**Kick-off: remote-control dancing toy robot**

We are starting a humanoid toy robot for a children's brand that sells online. Children of six and up should see it walk, turn on the spot and dance to its own music, with lights. It also reacts to a hand waved in front of it. Plan for 100,000 a year. It is a low-priced toy, so cost matters at every step.

Standing with its arms down, it may be up to 320 mm tall and 180 mm wide, and it may weigh up to 500 g. It plays indoors on tables and hard floors; carpet is not required. It should travel at 0.15 to 0.3 m/s, because anything faster runs off a table. It must not fall over when it starts or stops. Arms and legs should move together as in walking, and a child must be able to pose the head and arms by hand. A hand holds a card or pencil of 10 g.

The supply is 3.7 V, rechargeable and built in, and a charge gives one hour of mixed play. The charging lead is our stock one: 5 V, with a 3.5 x 1.35 mm round plug. The handset exists already and sends infrared at 38 kHz. It should work from anywhere in a 4 m room.

The toy must pass EN 71-1, ASTM F963 and EN 62115. Parts that a child can grip must bear a 90 N pull. Children will force it, so take 20 N in any direction at the end of a limb, and 50 N on any control. It travels as a single parcel, and broken limbs and dead toys are what come back. A returned toy must open with a screwdriver, but no screws should show from the front.

We mould, paint and assemble in-house. Our regular suppliers cover metal parts of all kinds, rubber, electronics, castings, textiles and print.

## Design

**Looking like a walk**

The brief asks for walking, at 0.15 m/s or more, from a cheap toy that must not fall. I try true walking first. A leg that fits under 320 mm gives a step of about 23 mm, so 0.15 m/s means 6.5 steps a second. Each step would have to carry the body's weight some 35 mm sideways over one foot. That takes several servos and a balance sensor.

So the feet stay on the floor and roll. Each foot has a driven wheel behind and a free roller in front, 56 mm apart. Both drives together make the robot slide, and opposed they spin it. Alternate pulses push one foot ahead of the other. Two motors thus give all three motions, and they sit low, in the feet.

If the leg were one rigid piece, 12 degrees of hip swing would tilt the sole as much and lift one end of the wheelbase by 56 x sin 12 = 12 mm. I therefore make the leg a parallelogram. The thigh is 55 mm from hip to knee, and a link of the same length runs 12 mm behind it, so the sole stays level. At 12 degrees each way, each foot moves 55 x sin 12 = 11 mm forward and back.

Two free parallelograms would let the body sink forward or back over both feet. A rocker in the waist prevents this. It turns on an upright spindle, and its two balls, 15.4 mm out, engage levers keyed to the thighs. One leg can only go back as the other goes forward. The ends of a slot in each thigh meet the links' shaft and stop the stride.

**What a child's hand does to the legs**

Pushing a foot sideways with 20 N bends the hip shaft with 20 N x 139 mm = 2.8 N m. On a 4 mm shaft (section modulus 6.3 mm³) that is 440 MPa. Soft headed steel would stay bent, so this one shaft is 23MnB4, hardened and tempered to 35 HRC. The links' shaft and the axles are plain cold-heading steel.

A 20 N push along the floor works 84 mm below the knee, and the link has only 12 mm to resist it: 20 x 84 / 12 = 140 N. The link is bowed to pass through the thigh, so it bends as well. I give it an I-section in acetal, 6 mm thick, and estimate 36 MPa at worst, still to be tested. The same push puts 1.1 N m on the hip, or 45 N on each rocker ball, which stands 24.4 mm above the hip. Both balls push the same way, so the spindle's bearing takes 90 N.

**The foot drive**

A size 130 motor turns at 9,000 rpm on 3.7 V. Three spur stages of 10:28 would give 22:1 and 0.56 m/s, which is too fast for a table. A fourth stage of 10:26 makes it 57:1. The 26 mm wheel then turns at 158 rpm, which is 0.21 m/s.

At 470 g the robot weighs 4.6 N, so a tyre carries 2.3 N at most. Even with a friction coefficient of 1 it slips at 2.3 N x 13 mm = 30 mN m. The stalled motor gives 2.5 mN m x 57 x 0.7 = 100 mN m at the wheel. That puts 100 / 6.5 = 15 N on the last pair of teeth, so that pair is 5 mm wide where the others are 2.2 mm. Three of the four meshes run nylon on acetal. The three gears between motor and axle turn on 2 mm steel pins pressed into a nylon case, which also locates the motor, so the centre distances come from one moulding.

Both feet use the same gearbox, which saves a set of tools. The price is that both wheels stand 6 mm to the robot's right of their gearboxes' datum, so the track is off centre.

**Arms that swing and give way**

Arm motors would add weight, wires and cost. Instead, each hip lever carries a pin 43 mm above the hip, and the pin works in the fork of an arm lever. The arms swing about 18 degrees each way, against the legs.

With a rigid connection, 20 N at a hand some 100 mm from the shoulder would put 2 N m on the arm, or 74 N on the fork. So the lever drives the arm through a toothed clutch with 18 positions. Its spring is compressed by 5 mm and presses with 10 N. At a mean tooth radius of 5.3 mm, on 45 degree flanks with some friction, it slips at about 80 mN m. A raised arm with its pencil needs about 30. A collar on the shoulder hub, behind the chest wall, takes the 90 N pull.

Neck, arm lift, elbows, wrists and thumbs are posed by hand. Small O-rings squeezed in their joints hold them, which costs less than detents and tolerates moulding variation.

**Shells, processes and looks**

At 100,000 a year every plastic piece earns a mould. The shells are ABS, 2 mm thick in head, torso and pelvis and 1.6 mm in the limbs. They are halves that pull straight out of the tool. Most windows that open to a seam have edges leaning 4 or 6 degrees, so the mould halves can shut on each other without slides. Blue trim is separate and painted before assembly, because masking white shells would cost more. Levers, rocker, links and shoulder hubs are acetal, which slides dry. The shells' screws enter from the back, from the inner sides of the limbs or, in the pelvis, from the side that the right leg covers.

**Power, light and wires**

A 500 mAh lithium polymer cell lies in the back, in its own screwed box, away from the moving levers. A foam pad keeps it still and gives it room to swell. Each motor has a resetting fuse that holds 0.35 A and trips at 0.7 A, since a running motor takes 0.27 A and a stalled one 0.82 A.

Three holes in the chest serve two infrared emitters and one receiver. The receiver sees both the echo of a hand and the handset. Black tubes keep the emitters' light from reaching it directly.

Each motor's two wires run up through shin, knee and thigh into the pelvis. The windows there are 7.4 x 5.4 mm, so the finished plug of 5.9 x 4.4 mm passes through. Two more wires go through the hollow neck, and the arms have none. The plugs of the cell and the charging socket fit no socket but their own.

**Putting it together**

Gearboxes come first, then each leg, built lying on its outer side. Pelvis, levers, rocker and the second leg are stacked on the hip shaft and held by one clip. The right thigh panel is then screwed on over this clip. The chest lies on its face and receives legs, arms and head. The leads are plugged in while the back is held aside, and six screws close it. The same six open a returned toy down to its cell box, main board and plugs.

**Check against the brief**

- Height 274 mm of the 320 allowed, and width about 161 mm of 180 with the elbows straight: met.
- Mass: the pieces come to 460 g by their volumes, and wires and the boards' small parts to some 10 g. That makes 470 g against 500 g; to be weighed.
- Speed: 0.21 m/s on 3.7 V and 0.24 on a full cell's 4.2 V, against 0.15 to 0.3. If the motor's 9,000 rpm is its unloaded speed, load and a low cell could bring it near 0.15. To be measured, and the last gear pair changed if it falls short.
- One hour of mixed play: with the motors on half the time (0.27 A) and 0.15 A for the rest, 500 mAh lasts 1.2 h. Driving without a pause it lasts less than an hour. To be tested.
- Not falling over: the rear wheel stands only 19 mm behind the hips. If the robot tips back, the heel catches it, about 25 mm further back and 2 mm off the floor. To be tested.
- Walking motion: the linkage gives it, but whether the tyres grip well enough to swing the legs with raised arms is to be tested. Posing: the head turns 25 degrees each way, the arms lift by 90 and the elbows bend by 80; whether the rings hold each pose is to be tested. Turning on the spot drags the front rollers sideways; to be tested. Music comes from a 27 mm speaker in the back and light from lamps behind the visor. How far off the chest sensors notice a hand is to be tested. The 10 g in the hand depends on ring friction; to be tested.
- Supply: one built-in 3.7 V cell, met. Charging plug: the socket is made for 3.5 x 1.35 mm and 5 V, but lies nearly 3 mm behind the back's surface. Whether our stock plug is long enough must be checked, or the socket moved outward. Handset range: the only infrared window faces forward, so commands from behind rely on reflection off the walls. To be tested; if some are missed, the back needs a receiver too.
- 20 N on the limbs: met by calculation for the hip shaft (440 MPa, where steel tempered to class 10.9 yields above 900); the rest to be tested. The 90 N pull, the 50 N on the chest button (which passes through the switch into the main board), the parcel drop and the safety standards: to be tested.
- Opening with a screwdriver: met for the torso, by its six screws. The hip shaft's clip lies under the right thigh panel, and glue there would close the legs for good, so a screw from the side holds this panel. The panel is only 2 mm thick, so the screw's head sinks into a boss behind it. With the motor unplugged and screw, panel and clip off, the right leg slides from its shaft, and the screws on the inner sides of the limbs can be reached. Whether a fingernail can lift the panel's lower end, some 40 mm from the screw, is to be tested; if not, its edge needs a notch for the screwdriver.
- No screws showing from the front: met with the arms down and the palms inward; a turned hand or a raised arm can show one. Can you live with that? Until you answer, this stays open. Caps over these screws would be more small parts to hold on, and in the way of a repair.
- Cost: not costed. Before moulds are ordered, I need your target price and quotes for the parts to set against it.

I accept some weak spots. Play in the leg joints lets the body rock by an estimated 1 degree, and 2.4 at most. There are no encoders, so dances are timed and will drift. The wheels have no seals against hair. A child's own hair could be wound in too, and that I don't accept: the main board cuts off a motor that keeps pulling harder than a slipping tyre needs. For the tyre's 30 mN m a motor takes about 0.31 A, while its fuse trips only at 0.7 A, so the limit is 0.4 A for a quarter of a second. Sensing the current adds a resistor for each motor. Whether this limit is low enough must be tried with a lock of hair before release. The toe skids clear the floor by only 1.2 mm, which rules out carpet.

design.py (build123d, millimetres) builds the pieces and their assembly, and ends with product, the parts list, where each made piece names the folder of its shop programs. Its other words: bodies: what moves as one, the first standing still; joins: how the copies of a body hold; joints: a tree, each at 0 in the pose drawn; stops: copies that meet at the end of a range; loops: pins that close a linkage; couples: gears, screws, belts and cables; followers: pushed along until they touch; rolls: how it runs on the floor; springs: their two ends; cables: drawn only; order: each copy with the way it comes from, and how far; show: about six seconds of the product at work; along: threaded on before the wire is fixed; yearly: how many are made in a year; spec: the ratings, loads, sizes and flows of such a product; drives: what moves each axis; tools: tool points with their payload. Part 1 of 4:

FILE: design.py
"""Remote-control dancing toy robot. x is the robot's left, y its back, z up.

The infrared handset that is packed with the robot is a product of its own, and is left out.
Each shell is drawn as it lies in its mould: X across, Y up the robot, Z along the pull, with the seam at Z = 0.
"""
import math
from functools import cache

from build123d import *


# ---- Mouldings and screws
WALL, LEG_WALL, THIN_WALL, LIP, LEG_LIP, DRAFT, SLIGHT = 2.0, 1.6, 1.6, 1.0, 0.8, 1.0, 0.7  # the usual draft, and that of ribs and bosses
SHUT_OFF, STEEP_SHUT_OFF = 6, 4  # the lean of a window's edges, where the halves of the mould shut on each other, and where room is short
COVE, ROOT, SHARP = 0.5, 0.25, 50  # as shares of the wall, the radius where two walls meet inside, and at the root of a rib or boss; the angle from which an edge gets one
TIGHT_COVE = 0.6  # at knee and ankle, where half the wall finds no room
REVEAL = 0.12  # each rim stands so far back from its seam
SCREW_D, SCREW_L, SHORT_SCREW_L = 2.3, 8, 6
PILOT_D, CLEAR_D, BOSS_D, SEAT = 1.9, 2.6, 4.8, 1.8
WELL_D, WELL_BOSS_D, PIVOT_D, RING_CORD, RING_GAP = 4.8, 7.2, 7.0, 1.5, 1.2
PEG_D, PEG_L, PRESS, GLUE = 3.0, 4.0, 0.06, 0.06
PLAY, PIN_PLAY, GEAR_PLAY = 0.25, 0.15, 0.12  # between mouldings, on steel pins, and on the gears' shafts
SLOT_PLAY = 0.3  # each way, along the slot for the second of two pegs
EYE_PLAY, PIVOT_PLAY, GRIP, LEAD_IN = 0.1, 0.15, 0.04, 0.3  # in the links' eyes and at hip and knee, which keep the body upright; the interference of steel pins

# ---- Axes
NECK_Z, HEAD_TURN = 230, 14
SHOULDER_X, SHOULDER_Z, SHOULDER_TILT = 42.7, 211, 6
ARM_U, LIFT_V, ELBOW_V, WRIST_V = 17.3, -2.5, -35.5, -45.5  # out along the shoulder axis, and down each limb
ARM_NOTCH, ELBOW_BENT = {1: 16, -1: 24}, {1: 39, -1: 34}
NECK_RANGE, LIFT_RANGE, ELBOW_RANGE, THUMB_RANGE = 25, 90, 80, (-76, 15)
HIP_X, HIP, KNEE, LEG_SPLAY = 28, (6, 139), (6, 84), 3.5
LINK_OFFSET, STRIDE = (12, 1), 12
STEP = 3
LINK_TOP, LINK_FOOT = ((p[0] + LINK_OFFSET[0], p[1] + LINK_OFFSET[1]) for p in (HIP, KNEE))
SOLE_Z, WHEEL_D, IDLER_D = 2, 26, 12
AXLE, IDLER = (25, WHEEL_D / 2), (-31, IDLER_D / 2)

# ---- Head. Band: its side profile (height, depth) from the chin over the crown. Rows: height, then (across, depth) from the seam inward
FACE_BAND = [(224, 16.5), (231, 22), (240, 26.6), (250, 28.9), (261, 26), (269, 18.6), (273.2, 9), (274.4, 0), (274.6, -4)]
NAPE_BAND = [(224, 7), (231, 12), (242, 17.2), (254, 19.2), (264, 17), (270.5, 11.5), (273.5, 5), (274.4, 0), (274.8, -4)]
BAND_CROWN_R = 36
FACE_ROWS = [(230, 17.6, (10.6, 24)), (238, 20.3, (12.5, 28)), (250, 21.7, (13.6, 30)), (262, 20.6, (12.8, 30)), (271, 17.6, (10, 30)), (277, 14, (6.5, 30))]
NAPE_ROWS = [(230, 17.6, (11.5, 15)), (238, 20.3, (12.5, 19)), (250, 21.7, (13.2, 21)), (262, 20.6, (12.2, 21)), (271, 17.6, (9.3, 21)), (277, 14, (5.8, 21))]
VISOR_HALF = [(0, 238), (6.2, 244.5), (9.3, 252), (11.8, 262), (10.3, 264.5), (5.8, 261.5), (4.3, 252.5), (3, 246), (0, 242.5)]
EAR_Z, EAR_D, EAR_X, EAR_HIGH = 250.3, 18, 21.8, 4.5

# ---- Torso. Rows: height, half width at the seam, then (across, depth) of each crease
CHEST_ROWS = [(171, 30.5, (29, 16.5), (12.5, 29.8)), (180, 37, (35, 15.5), (16, 31.8)), (191, 44.3, (43, 13.5), (20.5, 32.5)), (201, 43.6, (43, 16.5), (25.3, 30.7)),
              (211, 42.6, (42, 17), (30, 26.7)), (219, 41.7, (41.1, 14.5), (32.5, 22.2)), (226, 40.6, (39.8, 9.5), (32, 17)), (229.7, 36, (35.2, 7), (29, 13))]
BACK_ROWS = [(171, 30.5, (29, 18), (16, 27.8)), (180, 37, (35, 18), (22, 28)), (191, 44.3, (43, 14), (27, 28)), (201, 43.6, (43, 16.5), (28, 28)),
             (211, 42.6, (42, 17), (29, 27.3)), (219, 41.7, (41.1, 14.5), (29.5, 25.5)), (226, 40.6, (39.8, 9.5), (29.5, 20.5)), (229.7, 36, (35.2, 7), (28, 14))]
BELLY_ROWS = [(152.4, 27.5, (26.3, 9), (15, 17.3)), (159, 27.3, (26, 11), (14.5, 19)), (162.5, 26.2, (25, 13), (14, 22)), (166.3, 26.8, (25.5, 14), (14, 26.3)),
              (172, 28.8, (27, 14.5), (16.5, 27.6)), (183, 33, (31, 14), (19.5, 29.2)), (197, 36, (33, 13), (19.5, 29.5))]
LOINS_ROWS = [(152.4, 27.5, (26.3, 16), (17, 24)), (159, 27.3, (26, 16), (16.5, 24.3)), (162.5, 26.2, (25, 16), (16, 24.5)), (166.3, 26.8, (25.5, 16), (15.5, 25.3)),
              (172, 28.8, (27, 16.5), (15, 26.5)), (183, 33, (31, 16), (17, 26.5))]
BELT_ROWS = [(152, 28.8, (27.8, 9.5), (18, 17.8)), (157.8, 29.5, (28.4, 9.5), (18.5, 18.2)), (160.3, 25.5, (24.5, 9), (15, 16))]
BELT_BACK_ROWS = [(152, 28.8, (27.8, 17), (18, 25)), (157.8, 29.5, (28.4, 17), (18.5, 25.4)), (160.3, 25.5, (24.5, 15), (15.5, 22.5))]
PACK_ROWS = [(193.5, 20, (17, 33.5)), (199, 20.5, (17.5, 34.2)), (212, 20.5, (17.5, 31.4)), (224, 18.5, (15.5, 26.4))]
PACK_PANEL, PACK_LEDGE, PACK_HIGH = [(-14.5, 200.3, 2), (14.5, 200.3, 2), (13, 222, 2), (-13, 222, 2)], (16, 194.3, 197), (1, 1.6)  # the ledge: half width, bottom, top; how far each stands out
BELLY_PLATE, BELLY_HIGH = [(-12.8, 167.2, 3), (0, 165.6, 40), (12.8, 167.2, 3), (18.2, 183), (18.2, 196), (-18.2, 196), (-18.2, 183)], 0.6
ARCH_Z, ARCH = 165, [(3, 33, 6), (40, 36.5, 30.6)]  # the arch under the chest plate: depth, half width, rise
COLLAR_X, COLLAR_FRONT, COLLAR_BACK = 26.8, [(-2, 237.6, 5.6), (8, 236.6, 5.5), (16, 233.8, 5.3), (22.8, 230, 5)], [(-2, 237.7, 5.6), (4.5, 237.2, 5.4), (11.5, 235.2, 5)]
COLLAR_TIP_Z, TORSO_CROWNS = (225.3, 230.5), (0.004, 0.06, 0.065, 0.06, 0.004)
SENSOR_Z, SENSOR_PITCH, SENSOR_D = 198, 8.5, 6
VENT_X, VENT_Z, VENT_D, VENT_SPREAD = 17.3, 195, 1.1, (1.7, 2.3)
BUTTON_Z, BUTTON_A, BUTTON_B = 183, 15.5, 6.4
TRIM_R, TRIM_FRONT = 48, 24.6  # the belt trim's bow, and its depth at the middle
TRIM_OUTLINE = [(-21, 153.5, 2), (0, 150.2, 60), (21, 153.5, 2), (21, 160, 2), (0, 158.2, 90), (-21, 160, 2)]

# ---- Pelvis and legs. Outlines: (y, z, corner radius). Rows: height, front, (y, half width) of each crease, back
PELVIS_X, PELVIS_TOP, PELVIS_ROWS = 20, 151.7, [(0, -18.8, 124.6, 25), (11, -17.9, 125.8, 24.45), (20, -16.2, 128, 23.8)]  # across, front, bottom, back
THIGH_ROWS = [(84, -18.5, (-17.5, 9), (-13, 14), (7, 14), (12, 9), 12.6), (95, -21.3, (-20.3, 9.5), (-14.5, 14.6), (7, 14.6), (12, 9), 12.6),
              (105, -22, (-21, 9.5), (-15, 14.6), (7.5, 14.6), (12, 9), 12.7), (117, -21, (-20, 9), (-14, 13.6), (8.5, 13.6), (14, 8.5), 14.7),
              (128, -18.3, (-17.3, 8), (-12, 12.1), (12.5, 12.1), (18.2, 7.6), 19), (139, -14, (-13, 6.3), (-8, 9.8), (16.5, 9.8), (23.2, 6.2), 24),
              (146, -9.8, (-9, 4.8), (-4.5, 7.9), (16, 7.9), (22.3, 5), 23), (153, -3, (-2.5, 3.4), (1, 5), (12.5, 5), (16.5, 3.4), 17)]
THIGH_INNER_ROWS = [(r[0], r[1], (r[1] + 1, 10.5), (r[1] + 6.5, h), (r[6] - 4.5, h), (r[6] - 0.8, 11), r[6]) for r, h in zip(THIGH_ROWS, (15, 15.8, 16.3, 16, 15.5, 15, 15, 15))]
THIGH_SIDE = [(-30, 87.3), (-3, 90.6), (32, 90.6), (32, 145.9), (6, 151.7, 12), (-30, 143.5)]
THIGH_SCOOP = [(-30, 160), (-30, 143), (-13.5, 124.6, 14), (12, 123.6, 20), (34, 134), (34, 160)]
PANEL_OUTLINE = [(-15, 91.5, 3), (-9, 91.5, 3), (-3, 98.5, 10), (6, 100.5, 3), (7, 120, 40), (12.5, 142, 4), (-5, 146.5, 4), (-13.5, 122, 70)]
PANEL_SLOTS, PANEL_HIGH = [(1, 122), (0, 113.7), (-1, 105.5)], 2.0
SHIN_ROWS = [(-2, -16, (-15, 11), (-10, 21.8), (46, 22.2), (48.8, 19), 49.5), (20, -16.5, (-15.5, 11), (-10.5, 20.6), (42.8, 21), (45.8, 17.8), 46.4),
             (36, -17, (-16, 11), (-10.5, 18.6), (37, 19), (41.3, 14.5), 42), (50, -17.5, (-16.5, 11), (-11, 17.3), (29, 17.5), (34.4, 12.5), 35.3),
             (65, -19.3, (-18.3, 11), (-12.5, 16), (20.5, 16), (26.1, 11.5), 27), (80, -21.3, (-20.3, 11), (-14.5, 15), (11.5, 15), (16.5, 11), 17.5),
             (90, -22.3, (-21.3, 11), (-15.5, 14.6), (7, 14.6), (11.5, 11), 12.5)]
SHIN_TOP = [(-40, -10), (60, -10), (60, 87.5), (2, 87.5), (-40, 79)]
TOE_ROWS = [(-3, -46.8, (-46, 11.8), (-43, 15.2), (3, 24.6), 6), (17, -44.8, (-44.1, 10.2), (-41.6, 12.6), (3, 20.6), 6), (33, -43, (-42.5, 7), (-40.5, 9), (3, 16.5), 6)]
TOE_TOP = [(-55, -10), (12, -10), (12, 21), (-6, 23), (-17, 28.8), (-55, 12.7)]
SOLE_ROWS = [(-4, -47.9, (-47.1, 12.7), (-43.8, 16.4), (2, 25.6), (47.5, 24), (50.4, 20.3), 51), (14, -46, (-45.3, 11.4), (-42.3, 14.2), (2, 23), (44.8, 22.6), (47.9, 19.2), 48.5)]
SOLE_TOP = [(-55, -10), (60, -10), (60, 12.5), (24, 12.5, 8), (9, 3.5, 16), (-5, 9, 12), (-55, 9)]
CUFF_ROWS = [(21, -22, (-21, 11.5), (-11.2, 20), -6), (30, -19.8, (-18.8, 10.8), (-11.8, 17.6), -6), (33.3, -15.5, (-14.5, 9.5), (-10, 15.5), -6)]
HUMP_ROWS = [(66, 6, (7, 8), (17, 8), 20), (77, 6, (7, 8.6), (22, 8.6), 25), (87, 6, (7, 8.6), (23.5, 8.6), 26.5), (96, 6, (7, 8.4), (21.5, 8.4), 24.3), (104, 6, (7, 8), (17, 8), 19.5)]
HUMP_SIDE = [(0, 60), (35, 60), (35, 100), (21.3, 102), (13.5, 89), (0, 85)]
CALF_PAD = [(-2, 54.5), (14, 54, 25), (33, 37.5, 18), (52, 35), (52, 6), (-2, 6)]
KNEE_PLATE = [(-3, 65.9), (6.3, 66.1), (12.5, 71.2), (8.5, 81), (-3, 81.2)]  # (half width, z)
KNEE_DISC_D, KNEE_DISC_HIGH, KNEE_DISH_D = 17.5, 19, 10
ANKLE, ANKLE_DISC_D, ANKLE_FACE_D, ANKLE_HIGH, ANKLE_CAP_D = (9, 23), 33, 25, 25.3, 15

# ---- Arms. Cover rows: along the arm, inner end, (out, half thickness) of each crease, outer end
COVER_ROWS = [(-20, 1.5, (2.2, 9.6), (29, 11.8), (30.6, 7.2), 30.8), (-13, 0.5, (0.9, 14.3), (30, 14.3), (32.5, 7.2), 32.7), (-4, 0.5, (0.9, 16.5), (27, 14.6), (31, 7.2), 31.2),
              (4, 0.5, (0.9, 16.2), (22.3, 14.3), (27.8, 7.2), 28.1), (10.6, 0.5, (0.9, 13), (16, 12.8), (23.6, 7.2), 24.1)]
TIER_ROWS = [[(5, 0.8, (1.2, 13.2), (17, 13), (24.6, 5.5), 25.3), (12, 0.8, (1.2, 11), (16.5, 11.6), (23.3, 5), 23.9), (13.8, 0.8, (1.2, 8.8), (15.5, 9.6), (21.3, 4.2), 21.9)],
             [(9, 1.1, (1.5, 7.8), (16, 7.8), (20.4, 4), 21), (15.2, 1.1, (1.5, 6), (15.5, 6.8), (19.5, 3.6), 20.1), (17, 3.5, (3.9, 4.4), (14.5, 5.3), (17.8, 3), 18.3)]]
COVER_SLOT_TOP = 6.8
BARREL_R, ARM_HALF_DEEP, ARM_HALF_WIDE = 11, 6.8, 9
ELBOW_R, ELBOW_HIGH, ELBOW_RING_D, TONGUE_HALF = 8.7, 13, 10, 6
FOREARM_EDGES = [(WRIST_V, 10, 7.5), (-39, 11.4, 8), (-31, 12.6, 8.5), (-23, 13.3, 8.8), (-10, 13.6, 9.3), (-1, 12.3, 9.3)]  # along the arm, half depth, half width of the flat
FOREARM_OUT, FOREARM_IN = (8.3, 11, 12.6, 13.2, 13.2, 12.3), (9.3, 10.5, 10.3, 12.8, 12.6, 11.8)
FOREARM_TOP = [(-20, -60), (20, -60), (20, -1.4), (-20, -7.4)]
CHEVRON, CHEVRON_AT, CHEVRON_DEEP = [(0, -1.8), (-3.9, 2), (-6.2, -0.3), (0, -6.3), (6.2, -0.3), (3.9, 2)], (-13.5, -23.5, -33.5), 0.6
HAND_PROFILE = [(0, -0.25), (5, -0.4), (8.2, -8, 14), (9.5, -13.5), (8, -19.5, 4), (3.8, -22.8), (1.2, -26, 2), (-6.5, -27.3, 6), (-11.5, -26, 2), (-10.3, -22.2, 2), (-2.2, -20.4), (-0.2, -16, 5),
                (-3.4, -10, 7), (-9.5, -8.3, 3), (-9.5, -0.5, 3.5)]  # (outward, along the arm)
HAND_HALF, KNUCKLE, KNUCKLE_D, FINGER_PITCH = 11.3, (1, -20.6), 6.6, 5.6
KNUCKLE_RIDGE, RIDGE_HALF = [(3, -19.7), (8.7, -19.9, 0.5), (7.6, -21.2, 0.6), (3, -21.4)], 9
PLATE_OUTLINE = [(-7, -2, 1), (7, -2, 1), (8.6, -13.5), (6.5, -19.3, 2), (-6.5, -19.3, 2), (-8.6, -13.5)]
THUMB_AT, THUMB_X, THUMB_HALF, THUMB_PIN = (-6.2, -5.2), -6, 3.2, (1.5, 12)
THUMB_PROFILE = [(2.5, 2.5, 2.3), (-2.5, 2.5, 2.3), (-3.4, -1.5), (-7.3, -5), (-6.8, -9.8), (-3.4, -14.6, 1), (-1, -13.2, 1), (-3, -8.5, 3), (-2.4, -5), (2.5, -2.3, 2.3)]

# ---- Inside the head and the torso, all
HEAD_SCREWS, VISOR_SCREWS, VISOR_FEET, VISOR_BOARD_H = [(13.5, 240), (-13.5, 240), (0, 268)], [(0, 253), (0, 260.5)], [(0, 240.3), (9.3, 261), (-9.3, 261)], 14
NECK_D, NECK_FLANGE_D, NECK_STUB_D, NECK_RING_Z, EAR_STEM = 16, 20, 13, 223.6, 6.6
TORSO_SCREWS = [(side * x, z) for x, z in ((27.5, 223.3), (34, 187.5), (21.8, 160)) for side in (1, -1)]
BOARD_T, BOARD_SCREW_D, MAIN_BOARD_H, SENSOR_BOARD_H, BEZEL_H = 1.2, 2.7, 14.4, 22, 28.8
MAIN_SCREWS, SENSOR_SCREWS = [(17, 212), (-17, 212), (0, 170)], [(14.5, 203.5), (-14.5, 203.5)]
MAIN_BOARD = [(-21, 216, 2), (-21, 176, 2), (-13, 166, 2), (13, 166, 2), (21, 176, 2), (21, 216, 2)]
SENSOR_BOARD, VISOR_BOARD = [(x, z, 1.5) for x, z in ((-18, 192.5), (18, 192.5), (18, 207), (-18, 207))], [(-5.5, 238, 1.5), (5.5, 238, 1.5), (12, 256, 1.5), (12, 264.3, 1.5), (-12, 264.3, 1.5), (-12, 256, 1.5)]
JST = {"ZH": (1.5, 1.5, 3.5, 4.5, 0.5, 0.7), "PH": (2, 1.9, 4.5, 6, 0.5, 0.75), "XH": (2.5, 2.4, 5.75, 7, 0.8, 1)}  # pitch, length beyond the poles, width, height, wall, hole in the board
LOADS = {"left motor": (5, 190), "right motor": (-5, 190), "speaker": (5, 198), "visor": (-5, 198)}
# Series, poles and place of each plug on the main board's back. The two that bring power, the cell's and the charge socket's, are too large for every socket but their own
PLUGS = {"cell": ("PH", 3, (5, 176)), "charge": ("XH", 2, (-5, 176)), **{name: ("PH", 2, at) for name, at in LOADS.items()}, "sensors": ("ZH", 5, (0, 212.3))}
SWITCH_SIZE, BUTTON_SEAT_H, BUTTON_TRAVEL, STEM_D = 7, 27.4, 2.5, 2.8  # the switch latches at 1.5 and bottoms at 2.5
CELL, CELL_Z, CELL_H, CELL_ROOM = (20, 30, 9), 183.9, 7.2, (21, 31.5)  # lithium polymer cell 902030, and the room for the largest of that size
CELL_PAD, PAD_R, PAD_SQUEEZE, BOX_WALL, BOX_LID, BOX_EAR = (18.2, 28.6, 2), 1, 0.6, 1.2, 1.5, 1.4
BOX_SCREWS, BOX_RIBS, BOX_NOTCH_X = [(15.8, 198.8), (-15.8, 198.8), (0, 163.6)], (172, 181.5, 191), 4
BOX_RIM = CELL_H + CELL[2] + CELL_PAD[2] - PAD_SQUEEZE
SPEAKER_D, SPEAKER_Z, SPEAKER_H = 27, 208.6, 22.5
JACK, JACK_AT, JACK_H = (5, 7, 11), (-17, 189.8), 27.3  # DC socket 3.5 x 1.35
SENSOR_STAND, RECEIVER_STAND = 3.5, 5.5  # the emitters lie deep in their tubes; the receiver's lens stands at the mouth of its own, and sees all that is before the chest
TRIM_PEGS = [(11, 157.2), (-11, 157.2)]

# ---- Stride linkage, all
LEVER_X, LEVER_T, LEVER_END_X, LEVER_HUB_D, LEVER_FLATS, HIP_SHAFT_D, HIP_SHAFT_X = 13.6, 3.2, 25.3, 9, 6.6, 4, 34.6
ROCKER_Z, ROCKER_R, BALL_D, BALL_NECK_D, SPINDLE_D = 163.4, 15.4, 5.6, 3.6, 5
BRIDGE_Z, BRIDGE_HALF, BRIDGE_LUG, BEARING_TOP = (152.3, 154.7), 5.5, 2.2, 160
CRANK_R, CRANK_PIN_D, CRANK_PIN_X = 43, 4, 29
RAILS, RAIL_TOP, RAIL_X, RAIL_HOOK, RAIL_PLAY = (-7, 17), 156.5, 17.5, 4.3, 0.03
PELVIS_SCREWS, WIRE_HOLE, WIRE_WINDOW = [(-5.4, 143.6), (14.2, 133.6)], (-4.3, 134.5), (7.4, 5.4)  # the window passes a motor's plug, 5.9 x 4.4
HUB_D, HUB_FLANGE, HUB_FLANGE_U, HUB_SHANK_D, HUB_FLATS, HUB_END_U = 10, 13, (2.35, 4.75), 7, 5, -32
HUB_COLLAR_D, HUB_COLLAR_U = 13, (-4.5, -2.45)  # behind the side of the chest
ARM_LEVER_U, ARM_LEVER_T, FORK = -18, 3, (24.3, 34)
CLUTCH_D, CLUTCH_T, CLUTCH_TEETH, TOOTH_HIGH = 14, 2.4, 18, 1.0
SPRING_D, SPRING_WIRE, SPRING_COILS, SPRING_FREE = 8.8, 0.8, 4, 13.6  # 10 N as fitted: the clutch slips at about 80 mN m, three times what a raised arm with its load asks
WASHER = (3.2, 9, 0.8)  # ISO 7093 M3
LINK_X, LINK_HALF, LINK_PIN, LINK_EYE_D, LINK_SOCKET, LINK_FLANGE, LINK_WEB = 28.6, 3, (4, 14), 6.9, 1.7, 2.4, 2.6
LINK_SHAFT_D, LINK_SHAFT_X, LINK_COLLAR_D, LINK_COLLAR_X = 4, 32, 6, (15.8, 17)
LINK_FRONT, LINK_BACK = [(14.9, 140.4), (-1.4, 115.5, 40), (-1.4, 96.8, 6), (12, 92.9, 6), (14.9, 86)], [(21.1, 85), (19.5, 97, 9), (9.7, 103.2, 4.5), (9.7, 116, 40), (20.3, 138.6)]
THIGH_SCREWS, THIGH_PEG, PANEL_PEGS, PANEL_SCREW = [(-13.3, 117), (-5.5, 141.5)], (-14, 96), [(-7, 102), (-4, 128.5)], (4.5, 128)  # the screw is for the right panel only
KNEE_HALF, KNEE_TONGUE_R = 7.5, 20.3
KNEE_SLOT = [(KNEE[0] - KNEE_TONGUE_R - 0.8, 76.2), (KNEE[0] + 6.3, 76.2), (KNEE[0] + 7.3, 86), (KNEE[0] + 8.3, 96), (KNEE[0] - KNEE_TONGUE_R - 0.8, 96)]  # in the shin, for the thigh's tongue
IDLER_WINDOW, WHEEL_WINDOW, WINDOW_TOP = 6.9, 11.4, 5.5  # in the sole: half the length of each at the seam, and how high they reach
LINK_EXIT, LINK_ENTRY = [(1, 92), (8.5, 89.6), (16, 88), (16, 106), (1, 106)], [(11, 84), (21, 84), (21.9, 93), (21.2, 96), (20.1, 99.2), (18, 104), (11, 104)]  # the link's way out of the thigh and into the shin
SHIN_SCREWS, SHIN_TIES, CAP_STEM_D = [(-38.5, 13), (-12.3, 46.5), (41, 23.5)], [(-39.4, 16), (43.2, 24)], 7  # the ties join two bosses to the wall
TOE_PLATE_AT, TOE_PLATE = -28.5, [(-6.6, -12), (6.6, -12), (9.4, 6.3), (7.6, 8.5), (-7.6, 8.5), (-9.4, 6.3)]

# ---- Foot drive, all: 10:28 three times and 10:26, 57 to 1
MODULE, PINION_TEETH, GEAR_TEETH, OUTPUT_TEETH, SHIFT, BACKLASH, ROOT_R = 0.5, 10, 28, 26, 0.3, 0.1, 0.19
GEAR_FACE, PINION_FACE, OUTPUT_FACE, GEAR_GAP, OUTPUT_H, END_PLAY = 2.2, 3.0, 5, 0.5, 1.5, 0.15  # a stalled wheel puts 15 N on the last stage: 26 MPa at the roots
TRAIN_TEETH = (OUTPUT_TEETH, GEAR_TEETH, GEAR_TEETH, GEAR_TEETH)
TRAIN_WAYS = (90, 135, 222, 180)  # from the axle to each next shaft, the last being the motor's
GEAR_PIN_H, GEAR_PIN, IDLER_PIN = {1: -0.6, 2: 1.5, 3: 3.6}, (2, 14), (2, 24)
AXLE_D, AXLE_ENDS, AXLE_COLLAR_D, AXLE_COLLAR_H = 2.5, (-9.5, 15.3), 4.4, (1.25, 2.15)
CASE_FLOOR, CASE_RIM, CASE_TOP, CASE_WALL, CASE_PLATE, CASE_R = -0.3, 9.25, 16.6, 1.3, 1.5, 9.1
CASE_SCREWS, CASE_MOUNTS, MOUNT_D = [(3.5, 9.4), (9.9, 37.9), (36.6, 12)], [(30.1, 33.9), (-10, 17)], 3.5
CASE_WEB, CASE_WEB_WAYS = (4.4, 3), (70, 290, 180)  # width and reach of the web that joins each screw's boss and lug to the wall, and which way it runs
CASE_DOWELS, CASE_DOWEL = [(23.5, 38.7), (-8.6, 26.5)], (2.6, 6.5)
MOTOR_D, MOTOR_FLATS, MOTOR_L, MOTOR_BOSS, MOTOR_SHAFT = 20, 15, 25, (6.15, 1.6), (2, 9.5)  # size 130
MOTOR_H, SLEEVE_L, MOTOR_TAG, MOTOR_CLAMP = CASE_RIM - CASE_PLATE, 16, (9.3, 2.5, -23.2), (12.7, 48)  # the motor's face; the end of each tag; how far from its axis, and which way, its clamp stands
WHEEL_W, WHEEL_H, WHEEL_WEB, TYRE_T, TYRE_STRETCH, IDLER_W = 9, -6.25, 1.6, 2.2, 0.25, 12


# ---------------------------------------------------------------- drafted features
def tan(degrees):
    return math.tan(math.radians(degrees))


def polar(centre, radius, degrees):
    return centre[0] + radius * math.cos(math.radians(degrees)), centre[1] + radius * math.sin(math.radians(degrees))


def outline(corners, inset=0.0, z=0.0):
    """A closed wire through corners (x, y) or (x, y, radius), drawn in by inset."""
    points = [Vector(c[0], c[1], z) for c in corners]
    way = math.copysign(1, sum(p.cross(q).Z for p, q in zip(points, points[1:] + points[:1])))
    turns = []
    for k, (corner, p) in enumerate(zip(corners, points)):
        a, b = (p - points[k - 1]).normalized(), (points[(k + 1) % len(points)] - p).normalized()
        p += Vector(0, 0, way).cross(a + b) * (inset / (1 + a.dot(b)))
        if len(corner) < 3:
            turns.append([p])
            continue
        r, half = max(corner[2] - inset * math.copysign(1, a.cross(b).Z * way), 0.15), math.acos(a.dot(b)) / 2
        turns.append([p - a * r * math.tan(half), p + (b - a).normalized() * (r / math.cos(half) - r), p + b * r * math.tan(half)])
    edges = []
    for turn, after in zip(turns, turns[1:] + turns[:1]):
        edges += [Edge.make_three_point_arc(*turn)] if len(turn) > 1 else []
        edges.append(Edge.make_line(turn[-1], after[0]))
    return Wire(edges)


def prism(corners, z0, z1, draft=DRAFT, inset=0.0, at=None):
    """An outline drawn from z0 to z1, narrowing by the draft. It has its true size at z0, or at the height at."""
    start = inset - abs((z0 if at is None else at) - z0) * tan(draft)
    return Solid.make_loft([outline(corners, start, z0), outline(corners, start + abs(z1 - z0) * tan(draft), z1)], ruled=True)


def post(centre, d, z0, z1, draft=SLIGHT):
    """A round post of diameter d at z0, narrowing toward z1."""
    plane = Plane((*centre, z0), x_dir=(0.6, 0.8, 0), z_dir=(0, 0, z1 - z0))
    if not draft:
        return Solid.make_cylinder(d / 2, abs(z1 - z0), plane)
    return Solid.make_cone(d / 2, d / 2 - abs(z1 - z0) * tan(draft), abs(z1 - z0), plane)


def turned(profile, centre=(0, 0), on=Plane.XY):
    """A profile of (radius, height) corners, revolved about the normal of the plane on."""
    return Solid.revolve(Face(outline(profile)), 360, Axis.Y).moved(on.location * Pos(*centre) * Rot(0, 0, 37) * Rot(90, 0, 0))


def bore(centre, d, mouth, end, through=False, lead=LEAD_IN):
    """A plain hole from its mouth to its floor, with a lead-in. One that goes through has one at each end."""
    r, way = d / 2, math.copysign(1, end - mouth)
    flare = lambda z, way: [(0, z - way * 0.2), (r + lead + 0.2, z - way * 0.2), (r, z + way * lead)]
    return turned(flare(mouth, way) + (flare(end, -way)[::-1] if through else [(r, end), (0, end)]), centre)


def oblong(x0, x1, y0, y1, r=None):
    return [(x, y, r) if r else (x, y) for x, y in ((x0, y0), (x1, y0), (x1, y1), (x0, y1))]


def bar(a, b, width):
    """The corners of a round-ended bar from a to b."""
    way, r = math.degrees(math.atan2(b[1] - a[1], b[0] - a[0])), width / 2
    return [(*polar(p, r * math.sqrt(2), way + turn), r - 0.05) for p, turn in ((a, 135), (a, 225), (b, -45), (b, 45))]


def slot(centre, toward, d, mouth, end, draft=0.0):
    """The hole for the second of two pegs, d wide at its mouth. It is drawn out toward the first, so that it takes up their distance."""
    way = math.degrees(math.atan2(toward[1] - centre[1], toward[0] - centre[0]))
    return prism(bar(polar(centre, SLOT_PLAY, way), polar(centre, -SLOT_PLAY, way), d), mouth, end, draft)


def both_sides(rows):
    """Rows of a body that is symmetric about X = 0, from those of its right half."""
    return [(y, -x, *((-u, h) for u, h in creases), *creases[::-1], x) for y, x, *creases in rows]


def between(rows, y):
    """The row at y, on curves that pass through the given rows and never overshoot them."""
    k = min(max(sum(r[0] <= y for r in rows) - 1, 0), len(rows) - 2)
    step = rows[k + 1][0] - rows[k][0]
    t, out = (y - rows[k][0]) / step, []
    for i in range(1, len(rows[0])):
        rates = [(b[i] - a[i]) / (b[0] - a[0]) for a, b in zip(rows, rows[1:])]
        slopes = [rates[0], *(2 * p * q / (p + q) if p * q > 0 else 0 for p, q in zip(rates, rates[1:])), rates[-1]]
        out.append((1 + 2 * t) * (1 - t) ** 2 * rows[k][i] + t * t * (3 - 2 * t) * rows[k + 1][i] + t * (1 - t) * step * ((1 - t) * slopes[k] - t * slopes[k + 1]))
    return [Vector(x, h) for x, h in zip(out[::2], out[1::2])]


def hull(rows, crowns, wall=0.0, blend=0.9, lean=0.0, count=None, skirt=2.0):
    """Half a body with creases, lofted along Y through rows (y, x, (x, z), ..., x) that start and end on the seam.

    crowns: how far each facet bulges, as a share of its width. wall: gives the room inside instead. blend: rounds the creases.
    lean: the seam's slope. The body runs on below the seam by skirt, and its end faces have draft. With count = 0 it is ruled from row to row.
    """
    rows = [(r[0], r[1], 0, *(v for crease in r[2:-1] for v in crease), r[-1], 0) for r in rows]
    low, high = rows[0][0] + wall, rows[-1][0] - wall
    steps = count or min(max(round((high - low) / 4), 5), 14)
    levels = [low + (high - low) * k / steps for k in range(steps + 1)] if count != 0 else [low, *(r[0] for r in rows if low + 0.3 < r[0] < high - 0.3), high]
    up, wires = lambda v: Vector(-v.Y, v.X).normalized(), []
    for y in levels:
        points, reach = between(rows, y), 1.5
        rates = [(q - p) / (min(y + reach, rows[-1][0]) - max(y - reach, rows[0][0])) for p, q in zip(between(rows, max(y - reach, rows[0][0])), between(rows, min(y + reach, rows[-1][0])))]
        bulge = lambda: [(p + q) / 2 + up(q - p) * 2 * c * (q - p).length for p, q, c in zip(points, points[1:], crowns)]
        if wall:
            middles, moved = bulge(), []
            for k, (p, rate) in enumerate(zip(points, rates)):
                normals = [up(p - middles[k - 1]) if k else None, up(middles[k] - p) if k < len(middles) else None]
                (a, da), (b, db) = ((n, wall * min(math.hypot(1, n.dot(rate)), 2.2)) if n else (Vector(0, 1), 0) for n in normals)
                if None not in normals and a.dot(b) > 0.9:
                    moved.append(p - (a + b) * ((da + db) / 2 / (1 + a.dot(b))))
                else:
                    moved.append(p - Vector(da * b.Y - db * a.Y, db * a.X - da * b.X) / a.cross(b).Z)
            points = moved
        place = lambda v: Vector(v.X, y + v.Y * tan(DRAFT) * (high + low - 2 * y) / (high - low), v.Y + lean * y)
        edges, ends = [], []
        for k, (p, m, q) in enumerate(zip(points, bulge(), points[1:])):
            back = min(blend / (q - p).length, 0.3) * (not wall > 0)
            t0, t1 = -skirt / (2 * m.Y) if k == 0 else back, 1 + skirt / (2 * m.Y) if k == len(crowns) - 1 else 1 - back
            start, middle, end = (p * (1 - s) * (1 - t) + m * (s + t - 2 * s * t) + q * s * t for s, t in ((t0, t0), (t0, t1), (t1, t1)))
            if k and back:
                edges.append(Edge.make_bezier(place(ends[-1]), place(p), place(start)))
            edges.append(Edge.make_bezier(place(start), place(middle), place(end)))
            ends += [start, end]
        wires.append(Wire([*edges, Edge.make_line(place(ends[-1]), place(ends[0]))]))
    return Solid.make_loft(wires, ruled=count == 0)


def slab(z0, z1, lean=0.0):
    """All that lies between two heights over the seam."""
    corners = [(-200, y, z + lean * y) for y, z in ((-150, z0), (350, z0), (350, z1), (-150, z1))]
    return Solid.extrude(Face(Wire.make_polygon(corners)), (400, 0, 0))


def one(shape):
    """The largest solid of a shape."""
    solids = shape.solids()
    return solids[0] if len(solids) == 1 else max(solids, key=lambda s: s.volume)


def common(a, b):
    return one(a.intersect(b))


def less(body, features):
    """A body without these features."""
    return one(body.cut(*features))


def rounded(body, radius, where, inside=False):
    """Rounds a body's sharp outside edges, or its inside ones; where picks them by their middles. The outside edges of a room are the inside corners of its shell."""
    sides = {}
    for face in body.faces():
        for edge in face.edges():
            sides.setdefault(edge, []).append(face)
    normals = {edge: [face.normal_at(edge @ 0.5) for face in faces] for edge, faces in sides.items() if len(faces) == 2 and where(edge @ 0.5)}
    return one(body.fillet(radius, [edge for edge, (a, b) in normals.items() if a.get_angle(b) > SHARP and (a.cross(b).dot(edge % 0.5) < 0) == inside]))


def coved(body, wall, where=lambda p: p.Z > 0):
    """A part of a skin. Drawn in by a whole wall it is a part of the room, and has its edges rounded."""
    return rounded(body, COVE * wall, where) if wall >= THIN_WALL else body


def rooted(room, radius, features):
    """A room without these ribs and bosses, each with a radius at its root."""
    boxes = [(feature, feature.bounding_box(optimal=False)) for feature in features]
    return rounded(less(room, features), radius, lambda p: any(box.min.X <= p.X <= box.max.X and box.min.Y <= p.Y <= box.max.Y and feature.distance_to(p) < 0.01 for feature, box in boxes))


def half(skin, lean=0.0, above=0.0):
    """A skin, cut off at its seam, or above it."""
    return common(skin, slab(above, 60, lean))


def rim_step(skin, z0, z1, lean=0.0, opposite=False):
    """A skin's outline on the seam, drawn from z0 to z1: the lip, or for the opposite half its rebate."""
    face = max((f for f in half(skin, lean).faces().filter_by(GeomType.PLANE) if f.normal_at().Z < -0.99), key=lambda f: f.area)
    return Solid.extrude((face.mirror(Plane.XY) if opposite else face).moved(Pos(0, 0, z0)), (0, 0, z1 - z0))


def butted(skin):
    """A half without a lip. The outer part of its rim stands back, which shows the seam as a line."""
    return one(half(skin(0), above=REVEAL).fuse(rim_step(skin(0.6), 0, 0.4)))


def roof(body, centre):
    """The height of a body's top over a point."""
    return max(point.Z for point, _ in body.find_intersection_points(Axis((*centre, -30), (0, 0, 1))))


def boss(centre, z, d=BOSS_D):
    return post(centre, d, z, z + 45, -SLIGHT)


def well_boss(centre, z):
    """The boss round a screw's well. Its end is stepped in to clear the other half's lip."""
    r = WELL_BOSS_D / 2
    return turned([(0, z), (BOSS_D / 2 - 0.15, z), (BOSS_D / 2 - 0.1, z + 0.75), (r, z + 1.1), (r + 45 * tan(SLIGHT), z + 45), (0, z + 45)], centre)


def screw_boss(centre, z, tapped):
    return boss(centre, z) if tapped else well_boss(centre, z)


def peg_boss(centre, z, pegged):
    return boss(centre, z, PEG_D + (0.6 if pegged else 2.2))


def pilot(room, centre, z, d=PILOT_D):
    """A boss's cored hole, from its end down to the wall."""
    return post(centre, d, z - 0.3, min(roof(room, centre) - 0.3, z + 8 * d))


def well(centre, z):
    """The well that a screw sinks into, and its hole through the seat."""
    return turned([(0, z - 1), (CLEAR_D / 2, z - 1), (CLEAR_D / 2, z + SEAT), (WELL_D / 2, z + SEAT), (WELL_D / 2 + 45 * tan(SLIGHT), z + 45), (0, z + 45)], centre)


def dowel(centre, z, d=PEG_D, length=PEG_L, draft=SLIGHT):
    """A peg with a lead-in, hanging from the height z. One that is glued in has no draft."""
    return turned([(0, z - length), (d / 2 - 0.4, z - length), (d / 2 - length * tan(draft), z - length + 0.4), (d / 2, z + 0.5), (0, z + 0.5)], centre)


def flats(d, across, z0, z1, centre=(0, 0), draft=SLIGHT):
    """A round with two flats, narrowing toward z1."""
    return common(post((0, 0), d, z0, z1, draft), prism(oblong(-across / 2, across / 2, -d, d), z0, z1, draft)).moved(Pos(*centre))


def flip(piece):
    """The other hand of a piece."""
    return one(piece.mirror(Plane.XY))


# ---------------------------------------------------------------- skins: each half's outer body, or with wall the room inside it
@cache
def head_skin(front, wall=0.0):
    profile = [Vector(0, y, z) for y, z in (FACE_BAND if front else NAPE_BAND)]
    sections = []
    for x in (-24, -12, 0, 12, 24):
        drop = wall + x * x / (2 * BAND_CROWN_R) * 0.8
        centre = Vector(0, EAR_Z, 0)
        points = [Vector(x, 0, 0) + p - (p - centre).normalized() * drop for p in profile]
        foot = [Vector(x, points[-1].Y, -8), Vector(x, 215, -8), Vector(x, 215, points[0].Z - 6)]
        sections.append(Wire([Edge.make_spline(points, parameters=list(range(len(points)))), *Wire.make_polygon([points[-1], *foot, points[0]], close=False).edges()]))
    cheeks = hull(both_sides(FACE_ROWS if front else NAPE_ROWS), (0.058, 0.1, 0.058) if front else (0.09, 0.1, 0.09), wall, blend=0, count=7)
    return common(cheeks, Solid.make_loft(sections))


def collar(x, rows, wall):
    """The round-ended rail over one shoulder, lofted along the pull through rows (depth, top, radius)."""
    wires = []
    for z, top, r in rows:
        z, top, r, low = z - wall * (z == rows[-1][0]), top - wall * 1.1, r - wall, COLLAR_TIP_Z[0] - 2 + z / 20
        wires.append(Wire([Edge.make_three_point_arc((x - r, top - r, z), (x, top, z), (x + r, top - r, z)), Edge.make_line((x + r, top - r, z), (x + r, low, z)),
                           Edge.make_three_point_arc((x + r, low, z), (x, low - r, z), (x - r, low, z)), Edge.make_line((x - r, low, z), (x - r, top - r, z))]))
    return Solid.make_loft(wires)


def collar_caps(rows, height):
    """The stepped boss on the end of each rail."""
    tip = rows[-1][0]
    return [turned([(0, tip - 0.5), (4.3, tip - 0.5), (4.2, tip + 1, 0.7), (2.4, tip + 1.2), (2.2, tip + 2.1, 0.6), (0, tip + 2.3)], (side * COLLAR_X, height)) for side in (1, -1)]


def raised(body, corners, high, wall=0.0):
    """A panel that follows a body's face, and stands out from it."""
    return common(body.moved(Pos(0, 0, high)), prism(corners, 20, 42, 2, wall, at=30))


@cache
def torso_skin(front, wall=0.0):
    crowns = TORSO_CROWNS
    with BuildPart() as skin:
        add(hull(both_sides(CHEST_ROWS if front else BACK_ROWS), crowns, wall))
        if front:
            add(Solid.make_loft([Wire.make_ellipse(a + wall, b + 1.2 * wall, Plane((0, ARCH_Z, z))) for z, a, b in ARCH]), mode=Mode.SUBTRACT)
        else:
            pack, (wide, low, high) = hull(both_sides(PACK_ROWS), (0.0, 0.06, 0.0), wall, skirt=1.4), PACK_LEDGE
            add([coved(pack, wall, lambda p: p.Z > SPEAKER_H), raised(pack, PACK_PANEL, PACK_HIGH[0], wall)])
            if not wall:
                add(raised(pack, oblong(-wide, wide, low, high), PACK_HIGH[1]))
        belly = hull(both_sides(BELLY_ROWS if front else LOINS_ROWS), crowns, wall, count=16, skirt=2.5)
        add(belly)
        if front and not wall:
            add(raised(belly, BELLY_PLATE, BELLY_HIGH))
        add([collar(side * COLLAR_X, COLLAR_FRONT if front else COLLAR_BACK, wall) for side in (1, -1)])
        if not wall:
            add(hull(both_sides(BELT_ROWS if front else BELT_BACK_ROWS), crowns, count=0, skirt=1.5))
            add(collar_caps(COLLAR_FRONT, COLLAR_TIP_Z[0]) if front else collar_caps(COLLAR_BACK, COLLAR_TIP_Z[1]))
    return one(skin.part)


def pelvis_skin(wall=0.0):
    sections = [outline([(front, PELVIS_TOP - x * tan(0.6)), (front, bottom, 15), (back, bottom, 14), (back, PELVIS_TOP - x * tan(0.6))], wall, x - 0.6 * (x == 0)) for x, front, bottom, back in PELVIS_ROWS]
    return common(Solid.make_loft(sections), slab(-1, PELVIS_X - wall)) if wall else Solid.make_loft(sections)

def leg_lean(outer):
    """The legs' seam leans outward toward the floor: its slope in the outer and in the inner halves."""
    return tan(LEG_SPLAY) * (-1 if outer else 1)


def seam(outer, y):
    """The seam's height in a leg's half, at the height y over the floor."""
    return leg_lean(outer) * y


LEG_X = HIP_X + HIP[1] * tan(LEG_SPLAY)  # where the seam would meet the floor


def leg_z(outer, x):
    """The height in a leg's half that lies x from the robot's middle."""
    return (x - LEG_X) * (1 if outer else -1)


@cache
def thigh_hull(outer, wall=0.0):
    return hull(THIGH_ROWS if outer else THIGH_INNER_ROWS, (0.01, 0.06, 0.025, 0.06, 0.01), wall, blend=1.6, lean=leg_lean(outer))


@cache
def thigh_skin(outer, wall=0.0):
    z = seam(outer, KNEE[1])
    with BuildPart() as skin:
        add(thigh_hull(outer, wall))
        add(prism(THIGH_SIDE, z - 15, z + 30, LEG_SPLAY + DRAFT, wall, at=z).rotate(Axis((0, KNEE[1], z), (1, 0, 0)), -LEG_SPLAY if outer else LEG_SPLAY), mode=Mode.INTERSECT)
        add(post(KNEE, KNEE_DISC_D + 1.3 + 2 * wall, z - 6, z + 25, -DRAFT), mode=Mode.SUBTRACT)
        if not outer:
            face = leg_z(False, PELVIS_X + 0.5)
            add(prism(THIGH_SCOOP, face - wall, face + 12, -38, -0.45 * wall), mode=Mode.SUBTRACT)
        r = KNEE_TONGUE_R
        add(prism([polar(KNEE, r, 160), (*polar(KNEE, r / math.cos(math.radians(20)), 180), 12), polar(KNEE, r, 200), (KNEE[0] + 5.5, KNEE[1] - 7, 5.5), (KNEE[0] + 6.8, KNEE[1] + 2.5, 5), (KNEE[0] + 1, KNEE[1] + 14), (KNEE[0] - 16, KNEE[1] + 14)],
                  z - 1.6, z + KNEE_HALF - wall, 0.6, wall))
    return one(skin.part)


def ankle_disc(outer, wall):
    z, r, face = seam(outer, ANKLE[1]), ANKLE_DISC_D / 2 - wall, ANKLE_FACE_D / 2 - wall * 0.6
    return turned([(0, z + 15), (r, z + 15), (r - 0.3, z + 20 - wall / 2), (face + 0.8, z + ANKLE_HIGH - wall, 1.5), (0, z + ANKLE_HIGH - wall)], ANKLE)


def knee_disc(outer, wall):
    z, r = seam(outer, KNEE[1]), KNEE_DISC_D / 2 - wall
    return turned([(0, z - 1.5), (r + 0.1, z - 1.5), (r - 0.1, z + KNEE_DISC_HIGH - 1.5 - wall), (r - 1.6, z + KNEE_DISC_HIGH - wall), (0, z + KNEE_DISC_HIGH - wall)], KNEE)


@cache
def shin_skin(outer, wall=0.0):
    lean, crowns, z = leg_lean(outer), (0.0, 0.04, 0.022, 0.04, 0.0), seam(outer, KNEE[1])
    with BuildPart() as skin:
        add(common(hull(SHIN_ROWS, crowns, wall, lean=lean), prism(SHIN_TOP, z - 12, z + 36, 7, wall, at=z)))
        add(common(hull(TOE_ROWS, (0.0, 0.03, 0.035, 0.0), wall, lean=lean, skirt=2.4), prism(TOE_TOP, -10, 32, 2, wall, at=0)))
        add(common(hull(HUMP_ROWS, (0.0, 0.0, 0.05), wall, lean=lean, skirt=2.8), prism(HUMP_SIDE, z - 8, z + 14, DRAFT, wall, at=z)))
        add([ankle_disc(outer, wall), knee_disc(outer, wall)])
        if wall < LEG_WALL:
            add(common(hull(SOLE_ROWS, (0.0, 0.03, 0.03, 0.02, 0.04, 0.0), wall, lean=lean, count=0, skirt=1.6), prism(SOLE_TOP, -8, 32, DRAFT, wall, at=22)))
        if not wall:
            add(hull(CUFF_ROWS, (0.0, 0.06, 0.0), lean=lean, skirt=1.2, count=4))
        add(prism(oblong(-70, 70, SOLE_Z + wall, 130), -12, 40, 0.7, at=0), mode=Mode.INTERSECT)
    return one(skin.part)


@cache
def cover_skin(wall=0.0):
    with BuildPart() as skin:
        add(coved(hull(COVER_ROWS, (0.0, 0.03, 0.03, 0.0), wall, blend=0.6, count=8), wall))
        add([coved(hull(rows, (0.0, 0.02, 0.13, 0.04), wall, blend=0.8, count=5, skirt=1.6 - 0.3 * k), wall, lambda p: p.Z > 0 and p.Y > rows[0][0] + 2) for k, rows in enumerate(TIER_ROWS)])
    return one(skin.part)


@cache
def upper_arm_skin(wall=0.0):
    deep, r = ARM_HALF_DEEP - wall, ELBOW_R - wall
    barrel = Solid.make_cylinder(BARREL_R - wall, 20, Plane((-10, LIFT_V, 0), x_dir=(0, 0, -1), z_dir=(1, 0, 0)))
    with BuildPart() as skin:
        add(coved(common(barrel, prism(oblong(-deep, deep, -20, 20), -12, 14, SLIGHT, at=0)), wall))
        add(coved(prism(oblong(0.2 - deep, deep - 0.2, ELBOW_V, LIFT_V - 1), -2, ARM_HALF_WIDE - wall, DRAFT, at=0), wall))
        add(turned([(0, -1.5), (r + 0.1, -1.5), (r - 0.1, ELBOW_HIGH - 1.2 - wall), (r - 1.3, ELBOW_HIGH - wall), (0, ELBOW_HIGH - wall)], (0, ELBOW_V)))
    return one(skin.part)


@cache
def forearm_skin(outer, wall=0.0):
    rows = [(y, deep, (deep - 0.5, h - 4), (flat, h)) for (y, deep, flat), h in zip(FOREARM_EDGES, FOREARM_OUT if outer else FOREARM_IN)]
    with BuildPart() as skin:
        add(hull(both_sides(rows), (0.0, 0.04, 0.012, 0.04, 0.0), wall, blend=0.8, count=12))
        add(prism(FOREARM_TOP, -4, 18, 2, wall, at=0), mode=Mode.INTERSECT)
        add(post((0, 0), 2 * (ELBOW_R + 0.4 + wall), TONGUE_HALF - wall, 20, -DRAFT), mode=Mode.SUBTRACT)
        add(post((0, 0), 2 * (ELBOW_R - 0.1 - wall), -1.5, TONGUE_HALF - wall))
    return one(skin.part)


# ---------------------------------------------------------------- head
BOSS_STEP = 0.5  # the bosses of two halves meet this far inside the one with the rebate
UPRIGHT = Plane((0, 0, 0), x_dir=(1, 0, 0), z_dir=(0, 1, 0))  # for what is turned about a line that runs up the seam
VISOR = [*VISOR_HALF, *((-x, y) for x, y in VISOR_HALF[-2:0:-1])]


def sideways(side, y=0.0):
    """For what is turned about a line that runs across the seam's face."""
    return Plane((0, y, 0), x_dir=(0, 1, 0), z_dir=(side, 0, 0))


def neck():
    r, stub, top = NECK_D / 2, NECK_STUB_D / 2, CHEST_ROWS[-1][0] - WALL - 0.3
    return turned([(0, NECK_Z + 1.2), (r, NECK_Z + 1.2), (r, top), (NECK_FLANGE_D / 2, top - 0.2), (NECK_FLANGE_D / 2, top - 1.7), (stub, top - 2), (stub, NECK_RING_Z - 1),
                   (stub + 0.4, NECK_RING_Z - 1.4), (stub, NECK_RING_Z - 2.4), (0, NECK_RING_Z - 2)], on=UPRIGHT)


def head_half(front):
    room, z = head_skin(front, WALL), BOSS_STEP * (-1 if front else 1)
    bosses = [screw_boss(at, z, front) for at in HEAD_SCREWS] + [boss(at, VISOR_BOARD_H + BOARD_T) for at in VISOR_SCREWS if front]
    with BuildPart() as shell:
        add(head_skin(front))
        add([turned([(0, 18), (EAR_D / 2 - 0.4, 18), (EAR_D / 2 - 0.4, EAR_X - 0.2), (2, EAR_X + 0.05), (0, EAR_X + 0.05)], on=sideways(side, EAR_Z)) for side in (1, -1)])
        add(slab(REVEAL, 60), mode=Mode.INTERSECT)
        add(half(neck()))
        if front:
            add(rim_step(head_skin(True, LIP + 0.05), -LIP, 0.3))
        else:
            room = one(room.fuse(rim_step(head_skin(True, LIP - 0.05), -1, LIP + 0.1, opposite=True)))
        add(room.cut(*bosses), mode=Mode.SUBTRACT)
        add(turned([(0, 215), (NECK_STUB_D / 2 - THIN_WALL, 215), (NECK_STUB_D / 2 - THIN_WALL, NECK_Z + 4), (0, NECK_Z + 4)], on=UPRIGHT), mode=Mode.SUBTRACT)
        add(prism(oblong(-25, 25, EAR_Z - EAR_STEM / 2 - 0.05, EAR_Z + EAR_STEM / 2 + 0.05), -2, EAR_STEM / 2 + 0.05, SLIGHT, at=EAR_STEM / 2), mode=Mode.SUBTRACT)
        if front:
            add([pilot(room, at, z) for at in HEAD_SCREWS] + [pilot(room, at, VISOR_BOARD_H + BOARD_T) for at in VISOR_SCREWS], mode=Mode.SUBTRACT)
            add(prism(VISOR, 17, 32, -SLIGHT, at=24), mode=Mode.SUBTRACT)
        else:
            add([well(at, z) for at in HEAD_SCREWS], mode=Mode.SUBTRACT)
    return one(shell.part)


def make_head_front():
    return head_half(True)


def make_head_back():
    return flip(head_half(False))


def make_visor():
    """The V, with a flange behind the face and three feet that the visor board bears on."""
    with BuildPart() as visor:
        add(common(head_skin(True), prism(VISOR, 12, 32, SLIGHT, 0.1, at=24)))
        add(common(head_skin(True, WALL + 0.1), prism(VISOR, 11, 33, -SLIGHT, -0.9, at=24)))
        add(head_skin(True, WALL + 1.3).cut(*[post(at, 2.2, VISOR_BOARD_H + BOARD_T, 32, -DRAFT) for at in VISOR_FEET]), mode=Mode.SUBTRACT)
    return one(visor.part)


def make_ear():
    """A stepped cap. Its square stem has a flange, which the halves of the head trap."""
    r, stem, h = EAR_D / 2, EAR_STEM / 2, EAR_HIGH
    with BuildPart() as ear:
        add(turned([(0, 0.1), (r, 0.1), (r - 0.3, 1.5), (r - 1.2, 1.7), (r - 1.5, 2.9, 0.6), (r - 3.2, 3.3), (r - 3.4, h - 0.2, 0.4), (0, h + 0.1)]))
        add([prism(oblong(-stem, stem, -stem, stem, 0.8), 0.5, -3, 0), prism(oblong(-stem - 0.1, stem + 0.1, -stem - 1.2, stem + 1.2, 1), -WALL - 0.55, -WALL - 1.9)])
        add(post((0, 0), EAR_STEM - 2.6, -5, h - 1.9, DRAFT), mode=Mode.SUBTRACT)
        add([prism(bar((side * 2.4, y), (side * (4.8 - abs(y) / 3), y), 1.3), h + 1, h - 0.6, 8) for side in (1, -1) for y in (-2, 0, 2)], mode=Mode.SUBTRACT)
        add([prism(bar((side * 6.4, 0), (side * 8.6, 0), 1.3), h, 2.2, 5) for side in (1, -1)], mode=Mode.SUBTRACT)
    return one(ear.part)


def board(corners, screws, leads=()):
    """A bare board with its screw holes and the holes of the parts that are drawn."""
    with BuildPart() as bare:
        with BuildSketch():
            add(Face(outline(corners)))
            with Locations(*screws):
                Circle(BOARD_SCREW_D / 2, mode=Mode.SUBTRACT)
            for x, y, d in leads:
                with Locations((x, y)):
                    Circle(d / 2, mode=Mode.SUBTRACT)
        extrude(amount=BOARD_T)
    return bare.part


def row_of(centre, count, pitch, d):
    return [(centre[0] + (k - (count - 1) / 2) * pitch, centre[1], d) for k in range(count)]


VISOR_WIRES, SENSOR_WIRES = row_of((0, 247.5), 2, 2.4, 0.8), row_of((0, 204.6), 5, 2, 0.8)
SENSORS = [(k * SENSOR_PITCH, SENSOR_Z) for k in (-1, 0, 1)]
SENSOR_LEADS = [*row_of(SENSORS[0], 2, 2.54, 0.9), *row_of(SENSORS[1], 3, 1.5, 0.7), *row_of(SENSORS[2], 2, 2.54, 0.9)]
SWITCH_LEADS = [lead for y in (-2.5, 2.5) for lead in row_of((0, BUTTON_Z + y), 3, 2, 0.9)]
PLUG_LEADS = {name: row_of(at, poles, JST[series][0], JST[series][5]) for name, (series, poles, at) in PLUGS.items()}


def make_visor_board():
    return board(VISOR_BOARD, VISOR_SCREWS, VISOR_WIRES)


def make_sensor_board():
    return board(SENSOR_BOARD, SENSOR_SCREWS, SENSOR_LEADS + SENSOR_WIRES)


def make_main_board():
    return board(MAIN_BOARD, MAIN_SCREWS, sum(PLUG_LEADS.values(), SWITCH_LEADS))


# ---------------------------------------------------------------- torso
def shoulder_axis(side):
    """In a torso half: Z runs out along the shoulder's axis, from the side of the chest."""
    return Plane((side * SHOULDER_X, SHOULDER_Z, 0), x_dir=(0, 0, 1), z_dir=(side, tan(SHOULDER_TILT), 0))


def shoulder_rib(side):
    """The shoulder hub's inner bearing, with two webs to the side wall that take a pull on the arm."""
    u, web, inner = ARM_LEVER_U + 0.55, HUB_COLLAR_D / 2 + 1.9, HUB_COLLAR_D / 2 + 0.7
    channel = [(u, -web), (0, -web), (0, -inner), (u + 1.4, -inner), (u + 1.4, inner), (0, inner), (0, web), (u, web)]
    rib = one(prism(channel, 0.05, 34, -SLIGHT).cut(prism(oblong(u + 4, 2, -12, 12), -1, LIP + 0.4 + ROOT * WALL))).moved(Pos(SHOULDER_X, SHOULDER_Z) * Rot(0, 0, SHOULDER_TILT))
    return rib if side > 0 else rib.mirror(Plane.YZ)


def oval(a, b, z0, z1, draft=DRAFT):
    taper = abs(z1 - z0) * tan(draft)
    return Solid.make_loft([Wire.make_ellipse(a - d, b - d, Plane((0, BUTTON_Z, z))) for d, z in ((0, z0), (taper, z1))], ruled=True)


def sensor_holes(d, web, z0, z1, draft):
    return one(prism(oblong(-SENSOR_PITCH, SENSOR_PITCH, SENSOR_Z - web / 2, SENSOR_Z + web / 2), z0, z1, draft).fuse(*[post(at, d, z0, z1, draft) for at in SENSORS]))


VENTS = [(side * VENT_X + i * VENT_SPREAD[0], VENT_Z + j * VENT_SPREAD[1]) for side in (1, -1) for i, j in ((0, 0), (1, 1), (1, -1), (-1, 1), (-1, -1))]
GRILLE = [(0, SPEAKER_Z - 1), *(polar((0, SPEAKER_Z - 1), r, 360 / n * k) for r, n in ((4, 6), (8, 12)) for k in range(n))]
